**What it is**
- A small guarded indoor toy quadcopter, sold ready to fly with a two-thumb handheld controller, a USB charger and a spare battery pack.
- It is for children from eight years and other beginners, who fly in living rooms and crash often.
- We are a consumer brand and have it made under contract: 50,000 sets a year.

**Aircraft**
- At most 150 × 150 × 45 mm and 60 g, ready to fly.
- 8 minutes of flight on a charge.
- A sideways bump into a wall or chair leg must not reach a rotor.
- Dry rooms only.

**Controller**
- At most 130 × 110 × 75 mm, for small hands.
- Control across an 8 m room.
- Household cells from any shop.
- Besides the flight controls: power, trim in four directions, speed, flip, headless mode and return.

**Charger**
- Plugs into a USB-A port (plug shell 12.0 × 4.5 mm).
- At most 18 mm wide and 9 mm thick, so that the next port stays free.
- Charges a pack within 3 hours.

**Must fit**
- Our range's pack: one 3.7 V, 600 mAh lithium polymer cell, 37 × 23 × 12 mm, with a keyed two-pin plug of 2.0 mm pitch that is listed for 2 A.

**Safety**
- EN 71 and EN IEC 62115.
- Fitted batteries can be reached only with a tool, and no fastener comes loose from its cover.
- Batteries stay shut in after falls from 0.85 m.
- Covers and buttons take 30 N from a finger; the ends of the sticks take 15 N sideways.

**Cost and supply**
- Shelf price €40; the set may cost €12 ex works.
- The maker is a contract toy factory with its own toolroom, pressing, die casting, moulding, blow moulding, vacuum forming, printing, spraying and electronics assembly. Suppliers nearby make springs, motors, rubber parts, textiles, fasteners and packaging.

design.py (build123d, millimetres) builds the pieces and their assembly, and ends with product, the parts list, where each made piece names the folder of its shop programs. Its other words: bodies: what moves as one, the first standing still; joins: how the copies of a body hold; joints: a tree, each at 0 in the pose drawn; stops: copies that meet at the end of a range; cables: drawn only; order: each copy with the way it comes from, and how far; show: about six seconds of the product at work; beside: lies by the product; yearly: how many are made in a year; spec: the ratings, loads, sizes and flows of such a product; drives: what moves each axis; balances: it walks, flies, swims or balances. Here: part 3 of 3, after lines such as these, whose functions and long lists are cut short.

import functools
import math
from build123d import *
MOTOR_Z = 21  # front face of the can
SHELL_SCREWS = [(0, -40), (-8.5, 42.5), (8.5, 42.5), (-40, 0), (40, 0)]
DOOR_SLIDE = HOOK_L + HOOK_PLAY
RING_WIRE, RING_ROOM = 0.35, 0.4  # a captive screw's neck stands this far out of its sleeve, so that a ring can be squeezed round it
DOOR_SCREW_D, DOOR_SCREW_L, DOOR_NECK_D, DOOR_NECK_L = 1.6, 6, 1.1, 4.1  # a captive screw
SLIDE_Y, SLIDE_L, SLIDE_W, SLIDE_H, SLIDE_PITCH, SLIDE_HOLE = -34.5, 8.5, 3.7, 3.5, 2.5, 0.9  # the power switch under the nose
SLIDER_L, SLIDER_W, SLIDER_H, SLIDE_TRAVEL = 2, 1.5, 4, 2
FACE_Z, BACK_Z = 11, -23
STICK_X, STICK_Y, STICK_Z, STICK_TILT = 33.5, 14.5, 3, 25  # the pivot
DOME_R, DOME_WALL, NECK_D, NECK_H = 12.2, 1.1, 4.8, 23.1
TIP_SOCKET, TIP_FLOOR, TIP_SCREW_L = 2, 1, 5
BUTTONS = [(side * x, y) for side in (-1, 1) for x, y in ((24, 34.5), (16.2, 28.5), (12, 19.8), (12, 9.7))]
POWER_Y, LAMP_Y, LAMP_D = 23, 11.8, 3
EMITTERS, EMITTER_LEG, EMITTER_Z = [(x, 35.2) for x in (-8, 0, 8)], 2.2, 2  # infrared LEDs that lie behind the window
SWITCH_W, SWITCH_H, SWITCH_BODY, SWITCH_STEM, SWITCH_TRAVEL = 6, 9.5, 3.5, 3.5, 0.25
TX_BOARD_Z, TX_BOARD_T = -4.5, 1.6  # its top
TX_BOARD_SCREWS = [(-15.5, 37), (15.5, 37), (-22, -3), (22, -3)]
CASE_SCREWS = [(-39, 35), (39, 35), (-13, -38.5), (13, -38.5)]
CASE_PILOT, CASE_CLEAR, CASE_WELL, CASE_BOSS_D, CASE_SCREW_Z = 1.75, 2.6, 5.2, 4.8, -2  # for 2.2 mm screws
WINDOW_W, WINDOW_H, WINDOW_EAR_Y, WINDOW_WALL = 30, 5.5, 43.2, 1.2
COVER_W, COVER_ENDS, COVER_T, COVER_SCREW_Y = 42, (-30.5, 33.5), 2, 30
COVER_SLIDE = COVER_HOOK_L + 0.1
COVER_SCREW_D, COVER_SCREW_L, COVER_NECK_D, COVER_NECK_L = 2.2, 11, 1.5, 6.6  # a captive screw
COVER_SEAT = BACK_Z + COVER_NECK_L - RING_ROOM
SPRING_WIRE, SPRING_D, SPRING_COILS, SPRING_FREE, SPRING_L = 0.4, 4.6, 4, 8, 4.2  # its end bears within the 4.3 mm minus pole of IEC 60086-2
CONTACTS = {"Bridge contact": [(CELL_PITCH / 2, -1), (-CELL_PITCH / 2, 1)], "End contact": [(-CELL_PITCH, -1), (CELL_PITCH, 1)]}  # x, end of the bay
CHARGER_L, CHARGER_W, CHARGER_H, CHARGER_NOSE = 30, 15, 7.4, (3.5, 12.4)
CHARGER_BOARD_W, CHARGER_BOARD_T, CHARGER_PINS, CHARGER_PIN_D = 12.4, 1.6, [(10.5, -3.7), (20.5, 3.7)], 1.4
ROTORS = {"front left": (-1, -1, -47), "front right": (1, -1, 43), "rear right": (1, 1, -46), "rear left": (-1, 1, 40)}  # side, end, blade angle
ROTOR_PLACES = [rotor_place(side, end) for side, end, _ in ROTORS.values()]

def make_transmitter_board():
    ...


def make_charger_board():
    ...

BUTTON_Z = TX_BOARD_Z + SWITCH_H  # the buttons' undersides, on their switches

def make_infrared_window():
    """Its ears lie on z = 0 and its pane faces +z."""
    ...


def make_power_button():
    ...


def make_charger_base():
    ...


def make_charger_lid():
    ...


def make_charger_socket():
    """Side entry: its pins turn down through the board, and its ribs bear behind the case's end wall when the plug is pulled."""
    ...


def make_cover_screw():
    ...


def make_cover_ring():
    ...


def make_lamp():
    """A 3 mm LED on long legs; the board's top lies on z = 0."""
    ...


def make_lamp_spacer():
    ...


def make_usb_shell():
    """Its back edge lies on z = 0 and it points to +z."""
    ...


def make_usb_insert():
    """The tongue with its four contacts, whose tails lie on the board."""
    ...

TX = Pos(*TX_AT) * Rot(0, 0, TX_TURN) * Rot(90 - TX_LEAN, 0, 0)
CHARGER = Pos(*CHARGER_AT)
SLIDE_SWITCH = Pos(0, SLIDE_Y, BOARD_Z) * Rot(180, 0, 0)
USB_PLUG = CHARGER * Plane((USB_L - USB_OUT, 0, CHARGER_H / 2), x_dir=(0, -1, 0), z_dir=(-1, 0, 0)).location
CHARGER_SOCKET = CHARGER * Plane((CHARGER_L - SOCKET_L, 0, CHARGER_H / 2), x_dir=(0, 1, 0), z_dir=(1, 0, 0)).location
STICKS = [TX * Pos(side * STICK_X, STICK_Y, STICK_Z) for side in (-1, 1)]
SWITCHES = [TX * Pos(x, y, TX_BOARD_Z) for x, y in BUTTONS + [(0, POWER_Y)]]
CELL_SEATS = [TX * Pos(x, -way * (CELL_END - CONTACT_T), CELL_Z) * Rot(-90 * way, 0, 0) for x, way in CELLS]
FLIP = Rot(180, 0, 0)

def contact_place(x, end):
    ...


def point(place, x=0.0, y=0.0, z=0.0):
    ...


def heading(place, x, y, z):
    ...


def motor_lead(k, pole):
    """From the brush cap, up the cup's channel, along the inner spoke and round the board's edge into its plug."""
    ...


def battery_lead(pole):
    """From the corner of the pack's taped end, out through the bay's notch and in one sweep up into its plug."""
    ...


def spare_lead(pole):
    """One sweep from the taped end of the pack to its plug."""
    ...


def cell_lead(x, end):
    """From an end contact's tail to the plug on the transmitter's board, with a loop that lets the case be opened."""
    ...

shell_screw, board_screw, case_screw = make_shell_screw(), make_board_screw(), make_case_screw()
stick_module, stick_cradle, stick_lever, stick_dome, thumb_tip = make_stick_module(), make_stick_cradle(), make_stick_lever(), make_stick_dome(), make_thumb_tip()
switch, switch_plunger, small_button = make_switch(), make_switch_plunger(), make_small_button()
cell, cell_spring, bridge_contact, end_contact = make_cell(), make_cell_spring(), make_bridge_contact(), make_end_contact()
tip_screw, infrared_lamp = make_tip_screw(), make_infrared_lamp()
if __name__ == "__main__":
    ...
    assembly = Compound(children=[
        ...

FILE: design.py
        TX * Pos(0, WINDOW_EAR_Y, -WINDOW_H / 2 - 0.1) * Rot(-90, 0, 0) * make_infrared_window(),  # Infrared window-1
        TX * Pos(0, 0, TX_BOARD_Z - TX_BOARD_T) * make_transmitter_board(),  # Transmitter board-1
        *[place * Pos(0, 0, TX_BOARD_Z - STICK_Z) * stick_module for place in STICKS],  # Stick module
        *[place * stick_cradle for place in STICKS],  # Stick cradle
        *[place * stick_lever for place in STICKS],  # Stick lever
        *[place * stick_dome for place in STICKS],  # Stick dome
        *[place * Pos(0, 0, NECK_H) * thumb_tip for place in STICKS],  # Thumb tip
        *[place * Pos(0, 0, NECK_H + TIP_SOCKET + TIP_FLOOR) * tip_screw for place in STICKS],  # Tip screw
        *[place * switch for place in SWITCHES],  # Switch
        *[place * switch_plunger for place in SWITCHES],  # Switch plunger
        *[TX * Pos(x, y, BUTTON_Z) * small_button for x, y in BUTTONS],  # Small button
        TX * Pos(0, POWER_Y, BUTTON_Z) * make_power_button(),  # Power button-1
        TX * Pos(0, LAMP_Y, TX_BOARD_Z) * make_lamp(),  # Lamp-1
        TX * Pos(0, LAMP_Y, TX_BOARD_Z) * make_lamp_spacer(),  # Lamp spacer-1
        *[TX * Pos(x, y, TX_BOARD_Z) * infrared_lamp for x, y in EMITTERS],  # Infrared lamp
        *[contact_place(x, end) * bridge_contact for x, end in CONTACTS["Bridge contact"]],  # Bridge contact
        *[contact_place(x, end) * end_contact for x, end in CONTACTS["End contact"]],  # End contact
        *[place * cell_spring for place in CELL_SEATS],  # Cell spring
        *[place * Pos(0, 0, SPRING_L) * cell for place in CELL_SEATS],  # Cell
        *[TX * Pos(x, y, TX_BOARD_Z - TX_BOARD_T) * FLIP * case_screw for x, y in TX_BOARD_SCREWS],  # Case screw
        *[TX * Pos(x, y, CASE_SCREW_Z) * FLIP * case_screw for x, y in CASE_SCREWS],  # Case screw
        TX * Pos(0, COVER_SCREW_Y, BACK_Z) * FLIP * make_cover_screw(),  # Cover screw-1
        TX * Pos(0, COVER_SCREW_Y, COVER_SEAT - RING_ROOM) * make_cover_ring(),  # Cover ring-1
        CHARGER * make_charger_base(),  # Charger base-1
        CHARGER * make_charger_lid(),  # Charger lid-1
        CHARGER * Pos(0, 0, CHARGER_H / 2 - CHARGER_BOARD_T) * make_charger_board(),  # Charger board-1
        CHARGER_SOCKET * make_charger_socket(),  # Charger socket-1
        USB_PLUG * make_usb_shell(),  # USB shell-1
        USB_PLUG * make_usb_insert(),  # USB insert-1
    ])


def copies(name, *numbers):
    """Copies by their numbers: one number is a count, two are the first and the last."""
    first, last = numbers if len(numbers) == 2 else (1, numbers[0])
    return [f"{name}-{k}" for k in range(first, last + 1)]


def made(name, material, finish, **more):
    return {name: {"folder": name.lower().replace(" ", "_"), "material": material, "finish": finish, **more}}

def bought(name, what, material, finish, grams, **more):
    return {name: {"bought": what, "material": material, "finish": finish, "grams": grams, **more}}


def thread(d, pitch, neck, length):
    return [{"male": True, "d": d, "pitch": pitch, "from": [0, 0, -neck], "to": [0, 0, -length]}]


def put(names, way=None, travel=30):
    return {"put": [names] if isinstance(names, str) else names, **({"from": way, "travel": travel} if way else {})}


ABOVE, BELOW = [0, 0, 1], [0, 0, -1]
FACE, BACK = heading(TX, 0, 0, 1), heading(TX, 0, 0, -1)
BLACK, SMOKED = "#1b1b1d plastic", "#141418 translucent plastic"
PROPELLERS = ["Propeller CCW-1", "Propeller CW-1", "Propeller CCW-2", "Propeller CW-2"]
MOTORS = [(f"{name}-{k}", f"{name} rotor-{k}") for k in (1, 2) for name in ("Motor", "Reverse motor")]  # can and rotor, in the order of the propellers
BUTTON_COPIES = copies("Small button", len(BUTTONS)) + ["Power button-1"]
CONTACT_COPIES = copies("Bridge contact", 2) + copies("End contact", 2)
BUTTON_NAMES = ["return", "headless", "flip", "speed", "trim right", "trim left", "trim forward", "trim back", "power"]
STICK_NAMES = [("climb", "yaw"), ("pitch", "roll")]
# Each motor is ordered with leads of 60 mm, 30 AWG, and their plug
MOTOR = "brushed coreless motor type 716 CCW, 3.7 V 5 W, 50000 rpm, 1 mm shaft, white plus lead on pin 1, black minus"
REVERSE_MOTOR = "brushed coreless motor type 716 CW, 3.7 V 5 W, 50000 rpm, 1 mm shaft, red plus lead on pin 1, blue minus"
PACK = "lithium polymer pouch cell 3.7 V 600 mAh 20C, with protection board and thermistor"
JOYSTICK = "thumb joystick module 13 mm, two 10 k potentiometers, spring centred, 30 deg each way"
TACT = "tactile switch 6 x 6 x 9.5, surface mount, 1.6 N"
SLIDE = "slide switch SS-12D00, 4 mm handle, with detent, 0.5 A"
USB = "USB plug for a board's edge, USB-A, 4 tails and 2 shell tabs, 1.5 A"
SPRUNG = ["End contact-1", "Bridge contact-2", "Bridge contact-1"]  # the contact that carries each cell's spring
SPIN = 1800


def flying(second, **sticks):
    """One second of flight: the diagonals turn opposite ways while the thumbs work the sticks."""
    rotors = {f"{name} rotor": side * end * second * SPIN for name, (side, end, _) in ROTORS.items()}
    return {"move": {**rotors, **sticks}, "seconds": 1, "steady": True}


product = {
    "name": "Guarded toy quadcopter with infrared transmitter and USB charger",
    "yearly": 50000,
    "pieces": {
        **made("Lower shell", "PP", BLACK), **made("Upper shell", "PP", "#ff8a1c plastic", set=True), **made("Glazing", "PC", SMOKED), **made("Battery door", "PP", BLACK),
        **made("Propeller CCW", "PP", BLACK), **made("Propeller CW", "PP", BLACK), **made("Flight board", "FR4", "green plastic"),
        **made("Front case", "ABS", BLACK), **made("Rear case", "ABS", BLACK), **made("Cell cover", "ABS", BLACK), **made("Infrared window", "PC", SMOKED),
        **made("Stick dome", "ABS", BLACK), **made("Thumb tip", "ABS", BLACK), **made("Small button", "ABS", BLACK), **made("Power button", "ABS", BLACK),
        **made("Transmitter board", "FR4", "black plastic"),
        **made("Bridge contact", "steel DC01", "nickel", set=True), **made("End contact", "steel DC01", "nickel", set=True), **made("Cell spring", "spring steel", "nickel"),
        **made("Charger base", "PC", SMOKED), **made("Charger lid", "PC", SMOKED), **made("Charger board", "FR4", "green plastic"),
        **bought("Motor", MOTOR, "steel, nickel plated", "nickel", 2.3), **bought("Motor rotor", MOTOR, "stainless steel", "steel", 0.35),
        **bought("Reverse motor", REVERSE_MOTOR, "steel, nickel plated", "nickel", 2.3), **bought("Reverse motor rotor", REVERSE_MOTOR, "stainless steel", "steel", 0.35),
        **bought("Battery", PACK, "foil pouch, lithium polymer", "#9be36f plastic", 14.5), **bought("Battery guard", PACK, "circuit board under tape", "#7d9094 plastic", 0.6),
        **bought("Battery plug", "two-pin plug 2.0 mm, Molex 51005", "nylon", "white plastic", 0.2),
        **bought("Battery socket", "two-pin board socket 2.0 mm for a 51005 plug, top entry, through-hole", "nylon", "white plastic", 0.3),
        **bought("Charger socket", "two-pin board socket 2.0 mm for a 51005 plug, side entry, through-hole, ribbed", "nylon", "white plastic", 0.2),
        **bought("Motor plug", "two-pin plug 1.2 mm, Molex 78172, 2.5 A", "nylon", "black plastic", 0.03),
        **bought("Motor socket", "two-pin socket 1.2 mm, Molex 78171, surface mount with 2 solder tabs, 2.5 A", "lcp", "black plastic", 0.04),
        **bought("Lead plug", "two-pin plug 1.25 mm, Molex 51021", "nylon", "white plastic", 0.03),
        **bought("Lead socket", "two-pin socket 1.25 mm, Molex 53048, side entry, through-hole", "nylon", "white plastic", 0.06),
        **bought("Infrared receiver", "infrared receiver module TSOP38238, 38 kHz, 3 V", "epoxy", "black plastic", 0.3),
        **bought("Door screw", "captive pan head screw M1.6 x 6, cross recess, neck 1.1", "steel", "zinc steel", 0.11, threads=thread(DOOR_SCREW_D, 0.35, DOOR_NECK_L, DOOR_SCREW_L)),
        **bought("Cover screw", "captive pan head screw for plastics 2.2 x 11, cross recess, neck 1.5", "steel", "zinc steel", 0.38, threads=thread(COVER_SCREW_D, -1, COVER_NECK_L, COVER_SCREW_L)),
        **bought("Door ring", "open ring of soft steel wire 0.35, for a 1.1 neck", "steel", "zinc steel", 0.004),
        **bought("Cover ring", "open ring of soft steel wire 0.35, for a 1.5 neck", "steel", "zinc steel", 0.005),
        **bought("Stick module", JOYSTICK, "steel and acetal", "steel", 4), **bought("Stick cradle", JOYSTICK, "acetal", "white plastic", 0.2), **bought("Stick lever", JOYSTICK, "acetal", "white plastic", 0.2),
        **bought("Switch", TACT, "pa6", "black plastic", 0.25), **bought("Switch plunger", TACT, "pom", "grey plastic", 0.09),
        **bought("Slide switch", SLIDE, "zinc steel", "zinc steel", 0.24), **bought("Slider", SLIDE, "pom", "black plastic", 0.04),
        **bought("Lamp", "LED 3 mm red 20 mA", "epoxy", "#d81f2a plastic", 0.12), **bought("Lamp spacer", "LED spacer 4.8 x 12, two holes", "nylon", "black plastic", 0.23),
        **bought("Infrared lamp", "LED 3 mm infrared 940 nm 100 mA, legs bent", "epoxy", "clear", 0.1),
        **bought("USB shell", USB, "stainless steel 304", "nickel", 1.38), **bought("USB insert", USB, "pbt", "black plastic", 0.9),
        "Cell": {"bought": "CELL AAA", "grams": 11.5}, "Board screw": {"bought": "TAPPING 1.4x4"}, "Shell screw": {"bought": "TAPPING 1.4x5"}, "Case screw": {"bought": "TAPPING 2.2x8"},
        "Tip screw": {"bought": "TAPPING 1.4x5", "finish": "blackened steel"}, "Door insert": {"bought": "INSERT M1.6x3"}},
    "bodies": {
        "frame": ["Lower shell-1"], "slider": ["Slider-1"],
        **{f"{name} rotor": [MOTORS[k][1], PROPELLERS[k]] for k, name in enumerate(ROTORS)},
        **{f"{fore} cradle": [f"Stick cradle-{k + 1}"] for k, (fore, _) in enumerate(STICK_NAMES)},
        **{f"{aside} lever": [f"Stick lever-{k + 1}", f"Stick dome-{k + 1}", f"Thumb tip-{k + 1}", f"Tip screw-{k + 1}"] for k, (_, aside) in enumerate(STICK_NAMES)},
        **{f"{name} button": [f"Switch plunger-{k + 1}", BUTTON_COPIES[k]] for k, name in enumerate(BUTTON_NAMES)}},
    "joins": [
        ["Upper shell-1", "Lower shell-1", "snap"], ["Upper shell-1", "Glazing-1", "stake"],
        ["Door insert-1", "Lower shell-1", "press"],  # its knurl is melted in with a hot tip
        ["Door ring-1", "Door screw-1", "stake"], ["Cover ring-1", "Cover screw-1", "stake"],  # squeezed shut round the neck, but free to slide along it
        *[[motor, shell, "press"] for motor, _ in MOTORS for shell in ("Lower shell-1", "Upper shell-1")],
        *[[propeller, rotor, "press"] for propeller, (_, rotor) in zip(PROPELLERS, MOTORS)],
        *[[part, "Flight board-1", "solder"] for part in copies("Motor socket", 4) + ["Battery socket-1", "Slide switch-1", "Infrared receiver-1"]],
        # The plugs are held by their sprung contacts and a small ramp, and pull out by hand
        *[[plug, socket, "press"] for plug, socket in zip(copies("Motor plug", 4) + ["Lead plug-1", "Battery plug-1"], copies("Motor socket", 4) + ["Lead socket-1", "Battery socket-1"])],
        *[[part, "Transmitter board-1", "solder"] for part in copies("Stick module", 2) + copies("Switch", 9) + copies("Infrared lamp", 3) + ["Lamp-1", "Lead socket-1"]],
        *[[dome, lever, "press"] for dome, lever in zip(copies("Stick dome", 2), copies("Stick lever", 2))],  # a loose one is still keyed by the flat and shut in by the case
        *[[plate, "Rear case-1", "stake"] for plate in CONTACT_COPIES],  # its tail is folded over, not upset
        *[[spring, plate, "solder"] for spring, plate in zip(copies("Cell spring", 3), SPRUNG)],
        *[[guard, pack, "glue"] for guard, pack in zip(copies("Battery guard", 2), copies("Battery", 2))],  # soldered to the cell's tabs and taped by the pack's maker
        *[[part, "Charger board-1", "solder"] for part in ("USB shell-1", "USB insert-1", "Charger socket-1")],
        ["Charger lid-1", "Charger base-1", "weld"]],
    "joints": [
        # Each rotor is driven one way only, the way that its propeller lifts
        *[{"name": f"{name} rotor", "type": "hinge", "on": "frame", "moves": f"{name} rotor", "at": point(place, z=MOTOR_Z), "axis": ABOVE} for name, place in zip(ROTORS, ROTOR_PLACES)],
        {"name": "power switch", "type": "slide", "on": "frame", "moves": "slider", "at": point(SLIDE_SWITCH, z=SLIDE_H), "axis": [1, 0, 0], "range": [0, SLIDE_TRAVEL]},
        *[{"name": name, "type": "hinge", "on": on, "moves": moves, "at": point(place), "axis": heading(TX, *axis), "range": [-STICK_TILT, STICK_TILT]}
          for (fore, aside), place in zip(STICK_NAMES, STICKS)
          for name, on, moves, axis in ((fore, "frame", f"{fore} cradle", (-1, 0, 0)), (aside, f"{fore} cradle", f"{aside} lever", (0, 1, 0)))],
        *[{"name": f"{name} button", "type": "slide", "on": "frame", "moves": f"{name} button", "at": point(place, z=SWITCH_H), "axis": BACK, "range": [0, SWITCH_TRAVEL]}
          for name, place in zip(BUTTON_NAMES, SWITCHES)]],
    "stops": [{"joint": name, "at": way * STICK_TILT, "between": [f"Stick dome-{k + 1}", "Front case-1"]} for k, names in enumerate(STICK_NAMES) for name in names for way in (-1, 1)],
    # Direct drive: 0.71 mN m for each ampere, 0.9 ohm. With its propeller and 3.7 V at its leads a motor takes 1.4 A at 32500 rpm and lifts 21 g; hover takes 0.9 A.
    # Behind the 0.1 ohm of the pack, the four lift 81 g on a full cell and 68 g on a half-full one.
    # The peak is 3.7 A, for at most the 0.1 s until the controller cuts a blocked motor.
    "drives": [{"joint": f"{name} rotor", "by": list(motor), "rated": 0.001, "peak": 0.0026, "speed": 32500 * 6, "brake": False} for name, motor in zip(ROTORS, MOTORS)],
    "balances": True,
    # Aircraft: VBAT 3.7 V from the battery, 3.1 A in hover and 5.4 A in a burst at full throttle, through its protection board, leads and plug to the flight board.
    #   That is more than the 2 A for which the plug's pattern is listed, as in all toys of this size. The plug lies in the open under the tail; pulling it stops everything.
    #   Each motor hangs between VBAT and its own MOSFET (5.7 A) with a flywheel diode, by two leads and a keyed plug (2.5 A). Plus lies on pin 1 of all four plugs.
    #   The battery's current passes a 5 milliohm shunt, whose amplifier gives the controller 0.25 V for each ampere. The throttle may ask for 5.5 A, and the controller holds the sum to 7 A.
    #   A jammed motor takes about 3 A, 2 A more than a running one; the controller stops all four when the sum stays too far over what throttle and cell voltage let it expect for 0.1 s.
    #   Too far is 1 A from hover throttle up; below that it falls with the cell voltage and the square of the throttle.
    #   The slide switch feeds only the lamps and the regulator, 30 mA in all: 3.0 V for controller, shunt amplifier, inertial sensor, pressure sensor and both infrared receivers,
    #   one behind the windscreen and one under the tail. Switched off, every gate is pulled low and the motors stop. There are no brakes or encoders.
    # Transmitter: 4.5 V, 0.2 A in pulses, from three AAA cells through the end contacts, two leads, a resettable fuse and a diode to its board.
    #   Switched off, its potentiometers and lamp are cut from the cells, and the sleeping controller takes under 10 microamperes.
    # Charger: 5 V from USB in; its charge controller gives 30 mA under 2.9 V, then 0.3 A up to 4.2 V, and stops at 30 mA.
    "cables": [*[motor_lead(k, pole) for k in range(4) for pole in (1, -1)], *[lead(pole) for lead in (battery_lead, spare_lead) for pole in (1, -1)],
               *[cell_lead(x, end) for x, end in CONTACTS["End contact"]]],
    "order": [
        put("Lower shell-1"), put("Door insert-1", BELOW),
        *[put(list(motor), ABOVE) for motor in MOTORS],
        {"group": "flight board", "steps": [put("Flight board-1"), put(copies("Motor socket", 4), ABOVE), put(["Battery socket-1", "Infrared receiver-1"], BELOW), put(["Slide switch-1", "Slider-1"], BELOW)]},
        put("@flight board", ABOVE), put(copies("Board screw", 2), ABOVE), put(copies("Motor plug", 4), ABOVE),
        {"group": "upper shell", "steps": [put("Upper shell-1"), put("Glazing-1", BELOW)]},
        put("@upper shell", ABOVE), put(copies("Shell screw", len(SHELL_SCREWS)), BELOW), put(PROPELLERS, ABOVE),
        put(["Battery-1", "Battery guard-1"], BELOW),         {"group": "battery door", "steps": [put("Battery door-1"), put("Door ring-1", ABOVE)]},
        {"put": ["@battery door"], "path": [[0, -DOOR_SLIDE, 0], [0, 0, -15]]},  # the screw already hangs in its ring, and is driven home next
        put("Door screw-1", BELOW), put("Battery plug-1", BELOW),
        {"group": "transmitter board", "steps": [
            put("Transmitter board-1"), *[put([f"Switch-{k}", f"Switch plunger-{k}"], FACE) for k in range(1, 10)], put(["Lamp spacer-1", "Lead socket-1"], FACE), put(["Lamp-1", *copies("Infrared lamp", 3)], FACE),
            *[put([f"Stick module-{k}", f"Stick cradle-{k}", f"Stick lever-{k}"], FACE) for k in (1, 2)], put(copies("Stick dome", 2), FACE)]},
        *[{"group": f"sprung contact {k + 1}", "steps": [put(plate), put(f"Cell spring-{k + 1}", heading(CELL_SEATS[k], 0, 0, 1))]} for k, plate in enumerate(SPRUNG)],
        {"group": "rear case", "steps": [put("Rear case-1"), *[put(f"@sprung contact {k}", BACK) for k in (1, 2, 3)], put("End contact-2", BACK), put("Infrared window-1", FACE)]},
        {"group": "cell cover", "steps": [put("Cell cover-1"), put("Cover ring-1", FACE)]},
        {"group": "transmitter", "steps": [
            put("Front case-1"), put(BUTTON_COPIES, BACK), put("@transmitter board", BACK, 45), put(copies("Case screw", 4), BACK),
            {"put": ["Lead plug-1"], "path": [heading(TX, 0, -5, 0), heading(TX, 0, 0, -20)]}, put("@rear case", BACK), put(copies("Case screw", 5, 8), BACK, 45),
            put(copies("Thumb tip", 2), FACE), put(copies("Tip screw", 2), FACE), put(copies("Cell", 3), BACK),
            {"put": ["@cell cover"], "path": [heading(TX, 0, COVER_SLIDE - 0.1, 0), heading(TX, 0, 0, -20)]}, put("Cover screw-1", BACK)]},
        put("@transmitter", ABOVE),
        {"group": "charger board", "steps": [put("Charger board-1"), put(["USB shell-1", "USB insert-1"], ABOVE), put("Charger socket-1", ABOVE)]},
        {"group": "charger", "steps": [put("Charger base-1"), put("@charger board", ABOVE), put("Charger lid-1", ABOVE)]},
        put("@charger", ABOVE), put(["Battery-2", "Battery guard-2"], ABOVE), put("Battery plug-2", ABOVE)],
    "show": [{"move": {"power switch": SLIDE_TRAVEL, "power button": SWITCH_TRAVEL}, "seconds": 0.3}, {"move": {"power button": 0}, "seconds": 0.3}, {"light": True, "seconds": 0.4},
             flying(1, climb=STICK_TILT), flying(2, climb=0, pitch=STICK_TILT), flying(3, pitch=0, roll=-STICK_TILT, yaw=STICK_TILT),
             flying(4, roll=0, yaw=0, climb=-STICK_TILT), flying(5, climb=0)],
    "beside": ["Rear case-1", "Charger base-1", "Battery-2", "Battery guard-2", "Battery plug-2"],
    "spec": {"grams": 185, "volts": 3.7, "run_hours": 0.13},
}
